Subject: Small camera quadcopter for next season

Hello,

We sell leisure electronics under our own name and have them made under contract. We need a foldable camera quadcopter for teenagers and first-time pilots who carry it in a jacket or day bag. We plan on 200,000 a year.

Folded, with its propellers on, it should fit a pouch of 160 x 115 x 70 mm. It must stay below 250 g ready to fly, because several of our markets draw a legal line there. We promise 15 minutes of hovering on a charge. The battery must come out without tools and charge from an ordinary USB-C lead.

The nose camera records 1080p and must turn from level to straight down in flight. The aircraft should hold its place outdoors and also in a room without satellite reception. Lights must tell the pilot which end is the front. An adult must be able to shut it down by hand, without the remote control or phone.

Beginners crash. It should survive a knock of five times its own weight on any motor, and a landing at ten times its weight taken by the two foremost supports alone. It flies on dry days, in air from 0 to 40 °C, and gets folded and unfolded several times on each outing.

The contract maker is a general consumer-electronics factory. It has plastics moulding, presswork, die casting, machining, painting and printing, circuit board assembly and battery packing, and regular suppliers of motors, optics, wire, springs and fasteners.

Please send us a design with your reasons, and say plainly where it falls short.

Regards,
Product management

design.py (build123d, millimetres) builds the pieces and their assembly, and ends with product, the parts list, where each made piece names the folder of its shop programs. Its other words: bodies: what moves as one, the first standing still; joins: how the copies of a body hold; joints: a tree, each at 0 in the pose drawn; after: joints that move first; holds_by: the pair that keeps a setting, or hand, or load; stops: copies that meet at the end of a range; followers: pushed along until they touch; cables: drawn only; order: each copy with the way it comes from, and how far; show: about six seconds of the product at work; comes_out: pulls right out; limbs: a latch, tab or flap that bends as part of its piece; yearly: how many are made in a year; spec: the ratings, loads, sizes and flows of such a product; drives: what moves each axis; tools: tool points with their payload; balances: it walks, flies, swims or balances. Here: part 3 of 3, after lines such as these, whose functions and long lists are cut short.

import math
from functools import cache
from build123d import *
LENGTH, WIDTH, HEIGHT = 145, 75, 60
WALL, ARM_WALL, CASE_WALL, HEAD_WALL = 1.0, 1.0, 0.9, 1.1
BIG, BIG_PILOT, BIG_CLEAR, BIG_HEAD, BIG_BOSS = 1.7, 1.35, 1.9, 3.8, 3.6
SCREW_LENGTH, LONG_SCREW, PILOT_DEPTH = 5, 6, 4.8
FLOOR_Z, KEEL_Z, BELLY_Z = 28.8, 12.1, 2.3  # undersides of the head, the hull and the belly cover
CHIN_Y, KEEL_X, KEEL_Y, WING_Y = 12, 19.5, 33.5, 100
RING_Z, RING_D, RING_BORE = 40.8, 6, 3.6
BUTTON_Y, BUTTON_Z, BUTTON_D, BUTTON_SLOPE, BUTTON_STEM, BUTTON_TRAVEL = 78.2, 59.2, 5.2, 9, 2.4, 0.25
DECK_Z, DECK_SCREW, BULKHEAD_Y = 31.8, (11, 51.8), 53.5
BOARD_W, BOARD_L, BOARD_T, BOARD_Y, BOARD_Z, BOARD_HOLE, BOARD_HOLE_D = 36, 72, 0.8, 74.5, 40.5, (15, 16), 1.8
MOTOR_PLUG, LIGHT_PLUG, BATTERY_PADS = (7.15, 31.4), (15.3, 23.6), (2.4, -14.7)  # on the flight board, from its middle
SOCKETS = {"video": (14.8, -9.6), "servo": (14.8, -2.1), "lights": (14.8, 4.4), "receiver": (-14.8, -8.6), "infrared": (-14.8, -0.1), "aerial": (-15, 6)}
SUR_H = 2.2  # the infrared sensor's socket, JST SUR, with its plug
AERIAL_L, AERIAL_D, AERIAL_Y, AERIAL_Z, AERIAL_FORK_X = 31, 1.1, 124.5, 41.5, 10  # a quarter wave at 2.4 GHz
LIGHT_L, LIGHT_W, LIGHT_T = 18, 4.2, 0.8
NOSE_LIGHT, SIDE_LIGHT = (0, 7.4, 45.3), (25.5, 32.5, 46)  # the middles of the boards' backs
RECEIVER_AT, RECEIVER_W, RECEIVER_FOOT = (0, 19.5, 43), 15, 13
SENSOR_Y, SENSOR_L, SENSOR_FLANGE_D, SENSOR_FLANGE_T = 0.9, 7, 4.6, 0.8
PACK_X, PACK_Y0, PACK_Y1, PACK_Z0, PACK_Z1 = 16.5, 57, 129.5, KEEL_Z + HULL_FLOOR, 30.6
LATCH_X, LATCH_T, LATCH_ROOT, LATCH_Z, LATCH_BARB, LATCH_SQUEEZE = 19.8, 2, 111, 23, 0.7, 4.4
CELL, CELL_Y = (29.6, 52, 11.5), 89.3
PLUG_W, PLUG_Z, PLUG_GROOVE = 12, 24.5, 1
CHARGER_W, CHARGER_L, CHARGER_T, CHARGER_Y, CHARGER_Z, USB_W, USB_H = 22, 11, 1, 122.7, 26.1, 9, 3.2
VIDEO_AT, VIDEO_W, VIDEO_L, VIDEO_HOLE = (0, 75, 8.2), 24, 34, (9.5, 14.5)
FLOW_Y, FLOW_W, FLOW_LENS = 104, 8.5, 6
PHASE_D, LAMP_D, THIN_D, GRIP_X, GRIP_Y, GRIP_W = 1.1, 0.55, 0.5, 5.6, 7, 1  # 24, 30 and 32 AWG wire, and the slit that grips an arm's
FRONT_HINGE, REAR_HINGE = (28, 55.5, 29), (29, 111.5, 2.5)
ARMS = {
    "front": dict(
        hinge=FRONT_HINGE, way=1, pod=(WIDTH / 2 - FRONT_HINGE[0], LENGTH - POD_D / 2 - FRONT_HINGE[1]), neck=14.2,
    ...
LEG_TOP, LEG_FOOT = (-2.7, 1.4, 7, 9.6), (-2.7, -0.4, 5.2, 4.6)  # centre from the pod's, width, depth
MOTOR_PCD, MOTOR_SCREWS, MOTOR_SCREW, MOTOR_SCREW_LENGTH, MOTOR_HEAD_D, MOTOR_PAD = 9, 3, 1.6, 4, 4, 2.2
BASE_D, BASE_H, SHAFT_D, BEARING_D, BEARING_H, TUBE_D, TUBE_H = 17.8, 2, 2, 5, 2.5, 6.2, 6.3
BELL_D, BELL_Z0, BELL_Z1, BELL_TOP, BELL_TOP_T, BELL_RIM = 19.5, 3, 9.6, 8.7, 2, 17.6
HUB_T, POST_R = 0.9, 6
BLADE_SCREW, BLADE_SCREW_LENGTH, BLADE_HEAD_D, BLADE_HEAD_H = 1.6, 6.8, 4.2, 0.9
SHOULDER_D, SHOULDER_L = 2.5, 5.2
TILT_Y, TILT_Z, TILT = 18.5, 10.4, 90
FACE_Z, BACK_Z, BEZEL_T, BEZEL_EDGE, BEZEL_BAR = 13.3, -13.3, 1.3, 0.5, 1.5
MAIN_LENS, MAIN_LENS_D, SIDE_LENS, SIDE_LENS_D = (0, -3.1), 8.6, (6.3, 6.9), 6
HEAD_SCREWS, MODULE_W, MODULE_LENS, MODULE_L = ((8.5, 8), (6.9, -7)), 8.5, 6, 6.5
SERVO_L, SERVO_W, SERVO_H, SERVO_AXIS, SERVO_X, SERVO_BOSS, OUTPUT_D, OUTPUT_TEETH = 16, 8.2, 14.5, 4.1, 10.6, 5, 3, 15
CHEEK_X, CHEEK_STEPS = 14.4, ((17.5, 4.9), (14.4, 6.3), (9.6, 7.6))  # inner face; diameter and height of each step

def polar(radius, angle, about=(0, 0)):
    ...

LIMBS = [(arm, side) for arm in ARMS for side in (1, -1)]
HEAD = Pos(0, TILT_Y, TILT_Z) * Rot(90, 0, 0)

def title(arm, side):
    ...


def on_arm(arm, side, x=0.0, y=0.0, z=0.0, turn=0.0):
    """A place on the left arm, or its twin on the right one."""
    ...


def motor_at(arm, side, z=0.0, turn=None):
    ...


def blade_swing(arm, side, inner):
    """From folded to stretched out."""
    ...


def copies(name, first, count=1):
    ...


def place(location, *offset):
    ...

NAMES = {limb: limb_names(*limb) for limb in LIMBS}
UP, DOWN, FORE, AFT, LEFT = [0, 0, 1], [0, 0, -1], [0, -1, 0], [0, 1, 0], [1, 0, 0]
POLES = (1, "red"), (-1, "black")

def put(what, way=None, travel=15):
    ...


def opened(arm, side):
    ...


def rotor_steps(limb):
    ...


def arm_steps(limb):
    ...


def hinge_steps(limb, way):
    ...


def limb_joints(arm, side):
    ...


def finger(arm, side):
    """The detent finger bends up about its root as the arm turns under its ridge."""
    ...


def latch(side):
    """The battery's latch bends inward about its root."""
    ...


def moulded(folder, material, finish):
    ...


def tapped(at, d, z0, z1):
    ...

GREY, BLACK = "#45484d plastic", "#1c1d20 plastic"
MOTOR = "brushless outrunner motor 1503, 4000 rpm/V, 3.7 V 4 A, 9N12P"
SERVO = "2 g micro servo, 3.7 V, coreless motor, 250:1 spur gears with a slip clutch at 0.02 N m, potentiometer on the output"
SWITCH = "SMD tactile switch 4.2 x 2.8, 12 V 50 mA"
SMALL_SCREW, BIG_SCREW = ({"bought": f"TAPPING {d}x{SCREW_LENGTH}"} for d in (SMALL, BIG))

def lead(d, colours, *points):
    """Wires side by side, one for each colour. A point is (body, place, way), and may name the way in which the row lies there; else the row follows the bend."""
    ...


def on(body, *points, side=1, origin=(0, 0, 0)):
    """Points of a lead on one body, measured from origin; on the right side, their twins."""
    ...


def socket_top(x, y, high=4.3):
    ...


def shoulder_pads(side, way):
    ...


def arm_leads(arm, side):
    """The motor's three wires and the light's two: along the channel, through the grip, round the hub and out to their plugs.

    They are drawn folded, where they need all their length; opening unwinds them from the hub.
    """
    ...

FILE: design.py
def head_leads():
    """The servo's and the nose camera's leads leave the head through the hollow trunnion, and run down the right cheek's arm into the belly."""
    def through_cheek(row):
        return [*on("camera", ((-10.5, TILT_Y + row, TILT_Z), (-1, 0, 0), UP)),
                *on("frame", ((-CHEEK_X - 1.5 + row, TILT_Y + 3.5, TILT_Z), AFT), ((-CHEEK_X - 1.3 + row, KEEL_Y, TILT_Z - 2.4), AFT), ((-12.5, KEEL_Y + 4.2 - row, TILT_Z - 2.4), (1, 0.5, 0)))]
    socket_y, socket_z = VIDEO_AT[1] - VIDEO_L / 2 + 0.5, VIDEO_AT[2] + 1.9
    return [lead(THIN_D, "brown red orange", *on("camera", ((SERVO_X - SERVO_H, TILT_Y + 1, TILT_Z), (-1, 0, 0))), *through_cheek(0.4),
                 *on("frame", ((-3, 38.5, 14), UP), ((-2, 36.5, 42), UP, LEFT), ((3, 56, 51), (0.4, 1, 0)), ((12, 71.6, 50), (1, 0.4, 0)), socket_top(*SOCKETS["servo"]))),
            lead(THIN_D, "red white green black", *on("camera", ((-MODULE_W / 2, TILT_Y - FACE_Z + HEAD_WALL + MODULE_L - 0.4, TILT_Z + MAIN_LENS[1]), (-1, 0.3, 0)),
                                                      ((-7.5, TILT_Y - 2.6, TILT_Z - 0.8), (-0.3, 1, 0.3))), *through_cheek(-0.3),
                 *on("frame", ((-5, 47, 8.5), (0.3, 1, 0)), ((-3, socket_y, socket_z), AFT, LEFT)))]


CELL_TAB_Y, CELL_TOP = CELL_Y - CELL[1] / 2 + 9, PACK_Z0 + CASE_WALL + CELL[2]
BATTERY_LOOP = [(BULKHEAD_Y - 3, PLUG_Z + 1, (0, -1, -0.3)), (43, 26.5, (0, -1, 1)), (43, 35, (0, 1, 1)), (52.5, 35.6, (0, 1, -0.1)), (BOARD_Y + BATTERY_PADS[1], BOARD_Z, (0, 0.3, 1))]

# Supply: the cell, 3.7 V, 6 A hovering and 16 A at most, through the blade connector and two 20 AWG leads to the flight board's planes. Its thermistor goes to the charger.
# VBAT 3.7 V, 16 A: four speed controllers (a processor and six MOSFETs each, 5 A), one a motor, by three 24 AWG wires and a 2 mm Pico-Lock plug (4 A a contact with that wire).
#   A controller stops a motor whose back voltage is lost, and all stop without a throttle signal. No encoders, no brakes.
# VSYS 3.7 V, 1 A, behind the power switch and a 1.5 A resettable fuse: video board, tilt servo, converter. Both cameras hang on the video board, each by four wires (USB).
# VLED 3.7 V, 0.15 A, behind a 0.35 A resettable fuse: seven light boards, switched on their return; a plug for each arm and one for the body.
# +3V3, 0.1 A, from a buck-boost converter: flight controller, inertial sensor, barometer, radio, satellite receiver (serial) with its compass (I2C), infrared sensor.
# The power button is the stop: held for 2 s, its own chip drops VSYS without the flight controller's help, and the throttle signals with it. Pulling the battery cuts everything.
# The infrared sensor has a 0.8 mm JST SUR plug and the servo a 1 mm JST SH, so that neither fits the other's socket; plugs that are alike have the same pin-out.
# Both aerials end free. A lead that plugs in is drawn up to its socket, without the plug's housing
LEADS = [
    *(wires for limb in LIMBS for wires in arm_leads(*limb)),
    *head_leads(),
    # Battery plug to flight board, soldered before either is fitted; cell to socket and to charger
    *(lead(1.6, colour, *on("frame", *(((BATTERY_PADS[0], y, z), way) for y, z, way in BATTERY_LOOP), side=side)) for side, colour in POLES),
    *(lead(1.6, colour, *on("battery", ((2.5, PACK_Y0 + 4, PLUG_Z + 3.4), AFT), ((5, CELL_TAB_Y, CELL_TOP + 0.8), (0.2, 1, -0.2)), side=side)) for side, colour in POLES),
    lead(0.8, "red white black", *on("battery", ((9.3, CHARGER_Y - 3, CHARGER_Z + CHARGER_T + 0.4), (0, -1, 0.3), LEFT), ((9.3, CHARGER_Y - 9, CHARGER_Z + 2), FORE),
                                     ((9.3, CELL_TAB_Y, CELL_TOP + 0.4), FORE))),
    # Video board: to the flight board, to the downward camera, and its aerial
    lead(0.6, "red black white yellow", *on("frame", ((5.5, VIDEO_AT[1] - VIDEO_L / 2 + 0.5, VIDEO_AT[2] + 1.9), FORE, LEFT), ((4, 48, 8.5), FORE), ((2, 39, 14), (0, -0.2, 1)), ((1.5, 36.5, 42), UP),
                                            ((5, 52, 50.5), (0.5, 1, 0)), ((11.2, 63.4, 50), (1, 0.5, -0.1)), socket_top(*SOCKETS["video"]))),
    lead(THIN_D, "red white green black", *on("frame", ((0, FLOW_Y - FLOW_W / 2, BELLY_Z + WALL + MODULE_L - 0.4), FORE, LEFT), ((0, VIDEO_AT[1] + VIDEO_L / 2 - 0.5, VIDEO_AT[2] + 1.9), FORE))),
    lead(0.8, "grey", *on("frame", ((10.5, VIDEO_AT[1] - 8, VIDEO_AT[2] + 1.2), (1, 0.6, 0.3)), ((15.5, VIDEO_AT[1] + 2, 6), AFT), ((14, VIDEO_AT[1] + 30, 4), AFT))),
    # Receiver and compass; infrared sensor; the body's lights, looped from the right shoulder to the left one and on to the nose
    lead(THIN_D, "red black green white yellow blue", *on("frame", ((-4, RECEIVER_AT[1] + RECEIVER_W / 2, RECEIVER_AT[2] + 2.2), AFT, LEFT), ((-7, 50, 50), AFT),
                                                          ((-11.5, 65, 50.5), (-1, 0.4, 0), AFT), socket_top(*SOCKETS["receiver"]))),
    lead(THIN_D, "red black white", *on("frame", ((0, SENSOR_Y + SENSOR_L, RING_Z), AFT, LEFT), ((-1, 26, 40.5), (-0.2, 1, 0)), ((-12, 31, 44.5), (-0.9, 0.5, 0.3)), ((-19.5, 48, 48), AFT),
                                        ((-17.5, 73, 49.5), (0.8, 0.6, 0)), socket_top(*SOCKETS["infrared"], SUR_H))),
    lead(THIN_D, "black red", *on("frame", shoulder_pads(-1, (0.3, 0.8, 0.5)), ((-12, 56, 53), (0.7, 0.7, 0)), ((11, 77.5, 51.5), (1, 0.4, 0)), socket_top(*SOCKETS["lights"]))),
    lead(THIN_D, "black red", *on("frame", shoulder_pads(-1, (0.6, -0.5, 0.6)), ((0, 34, 53), LEFT), shoulder_pads(1, (0.8, 0, -0.6)))),
    lead(THIN_D, "black red", *on("frame", shoulder_pads(1, (-0.6, -0.8, 0.2)), ((16, 22, 48), (-0.2, -1, 0), UP), ((12.5, 8, 45.3), (-0.3, -1, 0)),
                                  ((LIGHT_L / 2 - 1.5, NOSE_LIGHT[1] - LIGHT_T - 0.3, NOSE_LIGHT[2]), (-1, 0.2, 0)))),
    # The control aerial: a coaxial lead whose bared end lies across the tail, clear of the board's planes
    lead(AERIAL_D, "grey", *on("frame", ((SOCKETS["aerial"][0], BOARD_Y + SOCKETS["aerial"][1] + 1.5, BOARD_Z + BOARD_T + 1.8), (-0.5, 1, 0)), ((-19.5, 95, 44), AFT), ((-21, 118, 42.5), (0.1, 1, -0.2)),
                               ((-AERIAL_L / 2, AERIAL_Y, AERIAL_Z), LEFT), ((AERIAL_L / 2, AERIAL_Y, AERIAL_Z), LEFT))),
]

product = {
    "name": "Folding camera quadcopter",
    "yearly": 200000,
    "balances": True,
    "pieces": {
        "Hull": moulded("hull", "ABS", GREY),
        "Top shell": moulded("top_shell", "ABS", GREY),
        "Belly cover": moulded("belly_cover", "ABS", GREY),
        "Deck": moulded("deck", "ABS", BLACK),
        "Spine": moulded("spine", "ABS", "#d9dce0 paint"),
        "Button": moulded("button", "ABS", "#d9dce0 paint"),
        "Nose light guide": moulded("nose_guide", "PC", "#1238f5 plastic"),
        "Left light guide": moulded("left_guide", "PC", "#1238f5 plastic"),
        "Right light guide": moulded("right_guide", "PC", "#1238f5 plastic"),
        **{f"{title(*limb).capitalize()} {part}": moulded(f"{title(*limb)} {part}".replace(" ", "_"), "ABS", GREY) for part in ("arm", "cover") for limb in LIMBS},
        "Green window": moulded("arm_window", "PC", "#22e07a plastic"),
        "Red window": moulded("arm_window", "PC", "#f5303c plastic"),
        "Pivot A": moulded("pivot_a", "acetal (POM)", BLACK),
        "Pivot B": moulded("pivot_b", "acetal (POM)", BLACK),
        "Blade hub": moulded("blade_hub", "PA6", BLACK),
        "Clockwise blade": moulded("blade_cw", "PA6", GREY),
        "Counter-clockwise blade": moulded("blade_ccw", "PA6", GREY),
        "Camera front": moulded("camera_front", "ABS", "#2b2d31 plastic"),
        "Camera back": moulded("camera_back", "ABS", "#2b2d31 plastic"),
        "Bezel": moulded("bezel", "ABS", "#d9dce0 paint"),
        "Left cheek": moulded("left_cheek", "ABS", GREY),
        "Right cheek": moulded("right_cheek", "ABS", GREY),
        "Battery tray": moulded("battery_tray", "ABS V0", GREY),
        "Battery lid": moulded("battery_lid", "ABS V0", GREY),
        "Flight board": {"folder": "flight_board", "material": "FR4", "finish": "green plastic"},
        "Light board": {"folder": "light_board", "material": "FR4", "finish": "white plastic"},
        "Motor base": {"bought": MOTOR, "material": "aluminium", "finish": "black paint", "grams": 1,
                       "threads": [tapped(polar(MOTOR_PCD / 2, 60 + 360 / MOTOR_SCREWS * k), MOTOR_SCREW, 0, BASE_H) for k in range(MOTOR_SCREWS)]},
        "Motor stator": {"bought": MOTOR, "material": "copper", "finish": "copper", "grams": 2.5},
        "Motor bearing": {"bought": MOTOR, "material": "steel", "finish": "steel", "grams": 0.2},
        "Motor bell": {"bought": MOTOR, "material": "steel", "finish": "aluminium", "grams": 3.1,
                       "threads": [tapped((s * POST_R, 0), BLADE_SCREW, BELL_TOP, BELL_TOP - BELL_TOP_T) for s in (1, -1)]},
        "Servo case": {"bought": SERVO, "material": "ABS", "finish": "#2446a8 plastic", "grams": 2.1},
        "Servo output": {"bought": SERVO, "material": "acetal (POM)", "finish": "white plastic", "grams": 0.1},
        "Nose camera": {"bought": "1080p USB camera module 8.5 x 8.5, 3.3 V, with four-wire lead", "material": "PC", "finish": "black plastic", "grams": 0.8},
        "Down camera": {"bought": "VGA USB camera module 8.5 x 8.5 for optical flow, 3.3 V, with four-wire lead", "material": "PC", "finish": "black plastic", "grams": 0.7},
        "Main lens": {"bought": "domed cover glass 8.6, coated", "material": "glass", "finish": "#10302c glass", "grams": 0.1},
        "Side lens": {"bought": "domed cover glass 6, coated", "material": "glass", "finish": "#10302c glass", "grams": 0.05},
        "Video board": {"bought": "Wi-Fi video module for two USB cameras, 3.7 V 1 W, with wire antenna", "material": "FR4", "finish": "#1c4a8c paint", "grams": 3},
        "Satellite receiver": {"bought": "GPS receiver 15 x 15 with ceramic patch antenna and three-axis compass, 3.3 V 25 mA", "material": "ceramic", "finish": "#d8bf98 paint", "grams": 3.5},
        "Infrared sensor": {"bought": "infrared proximity sensor 3.6 x 7, 3.3 V 20 mA", "material": "PC", "finish": "black plastic", "grams": 0.1},
        "Switch body": {"bought": SWITCH, "material": "PA6", "finish": "steel", "grams": 0.04},
        "Switch knob": {"bought": SWITCH, "material": "PA6", "finish": "black plastic", "grams": 0.01},
        "Cell": {"bought": "lithium polymer cell 3.7 V 1800 mAh 15C with protection circuit and thermistor", "material": "aluminium", "finish": "aluminium", "grams": 33},
        "Charger": {"bought": "USB-C switching charger module for one lithium cell, 5 V 1 A, with thermistor input", "material": "FR4", "finish": "#1c4a8c paint", "grams": 1.2},
        "Battery plug": {"bought": "battery blade plug, 4 blades at 2.5 mm, 20 A", "material": "PA6", "finish": "black plastic", "grams": 0.8},
        "Battery socket": {"bought": "battery blade socket, 4 ways at 2.5 mm, 20 A", "material": "PA6", "finish": "black plastic", "grams": 0.8},
        "Blade screw": {"bought": "propeller shoulder screw M1.6, shoulder 2.5 x 5.2, cross recess, with thread lock", "material": "stainless steel 304", "finish": "chrome", "grams": 0.31,
                        "threads": [{"male": True, "d": BLADE_SCREW, "pitch": 0.35, "from": [0, 0, -SHOULDER_L], "to": [0, 0, -BLADE_SCREW_LENGTH]}]},
        # The motor's screws pass the arm's ABS, so a dry nylon patch locks them, and no liquid is used
        "Motor screw": {"bought": "washer head screw M1.6 x 4, cross recess, with nylon patch", "material": "steel", "finish": "zinc steel", "grams": 0.14,
                        "threads": [{"male": True, "d": MOTOR_SCREW, "pitch": 0.35, "from": [0, 0, 0], "to": [0, 0, -MOTOR_SCREW_LENGTH]}]},
        **{f"{name} screw": SMALL_SCREW for name in ("Cover", "Camera", "Cheek", "Board", "Video")},
        **{f"{name} screw": BIG_SCREW for name in ("Deck", "Belly")},
        **{f"{name} screw": {"bought": f"TAPPING {BIG}x{LONG_SCREW}"} for name in ("Pivot", "Shell")},
    },
    "bodies": {
        "frame": ["Hull-1"],
        **{f"{title(*limb)} arm": [n["arm"], n["cover"], n["window"], n["light"], n["base"], n["stator"], *n["bearings"], *n["motor_screws"], *n["cover_screws"]] for limb, n in NAMES.items()},
        **{f"{title(*limb)} rotor": [n["bell"], n["hub"], *n["blade_screws"]] for limb, n in NAMES.items()},
        **{f"{title(*limb)} blade {k + 1}": [blade] for limb, n in NAMES.items() for k, blade in enumerate(n["blades"])},
        "camera": ["Camera front-1", "Camera back-1", "Bezel-1", "Main lens-1", *copies("Side lens", 1, 2), "Nose camera-1", "Servo case-1", *copies("Camera screw", 1, 4)],
        "button": ["Button-1", "Switch knob-1"],
        "battery": ["Battery tray-1", "Battery lid-1", "Cell-1", "Charger-1", "Battery socket-1"],
    },
    "joins": [
        *([guide, "Top shell-1", "glue"] for guide in ("Spine-1", "Left light guide-1", "Right light guide-1")),
        *([n["light"], n["cover"], "glue"] for n in NAMES.values()),
        *([n["hub"], n["bell"], "press"] for n in NAMES.values()),
        *([part, "Hull-1", "glue"] for part in (*copies("Light board", 5, 3), "Satellite receiver-1", "Infrared sensor-1")),
        *([part, "Camera front-1", "glue"] for part in ("Bezel-1", "Main lens-1", *copies("Side lens", 1, 2), "Nose camera-1")),
        ["Servo output-1", "Left cheek-1", "press"],
        ["Down camera-1", "Belly cover-1", "glue"],
        ["Switch body-1", "Flight board-1", "solder"],
        ["Button-1", "Switch knob-1", "rests"],
        ["Cell-1", "Battery tray-1", "glue"],
        ["Charger-1", "Battery tray-1", "glue"],
        ["Battery lid-1", "Battery tray-1", "weld"],
    ],
    "joints": [
        *(joint for limb in LIMBS for joint in limb_joints(*limb)),
        # The camera tilts only in flight: the controller levels it below 1 m and on the ground. A knock slips the servo's clutch, and the head's lugs land on the cheeks' ribs
        {"name": "camera tilt", "type": "hinge", "on": "frame", "moves": "camera", "at": [0, TILT_Y, TILT_Z], "axis": [1, 0, 0], "range": [0, TILT]},
        # The cap also has its play upward, under the spine, which the switch's knob doesn't follow
        {"name": "button", "type": "slide", "on": "frame", "moves": "button", "at": [0, BUTTON_Y, BUTTON_Z], "axis": DOWN, "range": [0, BUTTON_TRAVEL],
         "holds_by": ["Switch body-1", "Switch knob-1"]},
        {"name": "battery", "type": "slide", "on": "frame", "moves": "battery", "at": [0, PACK_Y1, PACK_Z0], "axis": AFT, "range": [0, PACK_Y1 - PACK_Y0 + 2], "comes_out": True,
         "after": {latch(side)["name"]: LATCH_SQUEEZE for side in (1, -1)}, "holds_by": ["Battery tray-1", "Hull-1"]},
    ],
    "limbs": [*(finger(*limb) for limb in LIMBS), latch(1), latch(-1)],
    "followers": [{"joint": f"{title(*limb)} detent", "between": [n["pivot"], n["arm"]], "toward": -1} for limb, n in NAMES.items()],
    "stops": [
        *({"joint": f"{title(*limb)} arm", "at": opened(*limb), "between": [n["arm"], n["seat"]]} for limb, n in NAMES.items()),
        *({"joint": f"{title(*limb)} arm", "at": 0, "between": [n["arm"], "Top shell-1" if limb[0] == "front" else n["seat"]]} for limb, n in NAMES.items()),
        *({"joint": "camera tilt", "at": at, "between": ["Camera front-1", "Left cheek-1"]} for at in (0, TILT)),
        {"joint": "button", "at": BUTTON_TRAVEL, "between": ["Switch knob-1", "Switch body-1"]},
        {"joint": "battery", "at": 0, "between": ["Battery socket-1", "Battery plug-1"]},
    ],
    "drives": [
        # Direct drives: 2.7 A for good and 4 A at most, and 9,000 rpm with the blades on
        *({"joint": f"{title(*limb)} rotor", "by": [n["stator"], n["bell"]], "rated": 0.006, "peak": 0.009, "speed": 54000} for limb, n in NAMES.items()),
        {"joint": "camera tilt", "by": ["Servo output-1", "Servo case-1"], "rated": 0.01, "peak": 0.013, "speed": 60},
    ],
    "tools": [{"on": "Camera front-1", "at": place(HEAD, *MAIN_LENS, FACE_Z), "payload_kg": 0}],
    "cables": [wire for wires in LEADS for wire in wires],
    "order": [
        *(step for limb in LIMBS for step in arm_steps(limb)),
        {"group": "camera", "steps": [
            put("Camera front-1"), put("Bezel-1", FORE), put(["Main lens-1", *copies("Side lens", 1, 2)], FORE), put("Nose camera-1", AFT, 20), put(["Servo case-1", "Servo output-1"], AFT, 20),
            put("Camera back-1", AFT, 20), put(copies("Camera screw", 1, 4), AFT, 20), put("Left cheek-1", [1, 0, 0]), put("Right cheek-1", [-1, 0, 0])]},
        {"group": "belly", "steps": [
            put("Belly cover-1"), put("Down camera-1", UP), put("Video board-1", UP), put(copies("Video screw", 1, 2), UP), put("@camera", UP, 25),
            put("Cheek screw-1", [1, 0, 0]), put("Cheek screw-2", [-1, 0, 0]), *(step for side in (1, -1) for step in hinge_steps(("rear", side), UP))]},
        {"group": "flight board", "steps": [put("Flight board-1"), put(["Switch body-1", "Switch knob-1"], UP)]},
        {"group": "top", "steps": [put("Top shell-1"), put(["Left light guide-1", "Right light guide-1"], DOWN, 25), put("Button-1", UP, 25), put("Spine-1", UP)]},
        {"group": "battery", "steps": [put("Battery tray-1"), put("Cell-1", UP, 25), put("Charger-1", UP), put("Battery socket-1", UP), put("Battery lid-1", UP)]},
        put("Hull-1"),
        *(step for side in (1, -1) for step in hinge_steps(("front", side), [side, 0, 0])),
        put("Infrared sensor-1", AFT), put([*copies("Light board", 5, 3), "Satellite receiver-1"], UP), put("Nose light guide-1", UP),
        # The belly goes on while the hull is still open from above, so that its plugs are drawn up in sight
        put("@belly", DOWN, 35), put(copies("Belly screw", 1, 4), DOWN),
        put("Battery plug-1", UP, 30), put("Deck-1", UP, 30), put(copies("Deck screw", 1, 2), UP, 25),
        put("@flight board", UP), put(copies("Board screw", 1, 4), UP),
        put("@top", UP, 30), put(copies("Shell screw", 1, 4), DOWN, 45),
        *(step for side in (1, -1) for step in rotor_steps(("front", side))),
        put("@battery", AFT, 80),
    ],
    "show": [
        {"move": {f"{title('front', side)} arm": opened("front", side) for side in (1, -1)}, "seconds": 1},
        {"move": {f"{title('rear', side)} arm": opened("rear", side) for side in (1, -1)}, "seconds": 1},
        {"move": {"button": BUTTON_TRAVEL}, "seconds": 0.2},
        {"move": {"button": 0}, "light": True, "seconds": 0.2},
        {"move": {f"{title(*limb)} blade {inner + 1}": blade_swing(*limb, inner) for limb in LIMBS for inner in (0, 1)}, "seconds": 0.7},
        {"move": {**{f"{title(*limb)} rotor": 1440 for limb in LIMBS}, "camera tilt": TILT}, "seconds": 1.8, "steady": True},
        {"move": {**{f"{title(*limb)} rotor": 2880 for limb in LIMBS}, "camera tilt": 0}, "seconds": 1.8, "steady": True},
    ],
    "spec": {"size": [None, LENGTH, HEIGHT], "grams": 160, "volts": 3.7, "watts": 23, "run_hours": 0.25,
             # A knock of five times its weight on a motor (up, down, and against the open stop), and a landing at ten times its weight on the two legs
             "loads": [*({"on": NAMES[arm, 1]["arm"], "newtons": 9, "way": way, "at": place(motor_at(arm, 1))} for arm in ARMS for way in (UP, DOWN, LEFT)),
                       {"on": NAMES["front", 1]["cover"], "newtons": 9, "way": UP, "at": place(on_arm("front", 1, *ARMS["front"]["pod"]), *LEG_FOOT[:2], -FRONT_HINGE[2])}]},
}
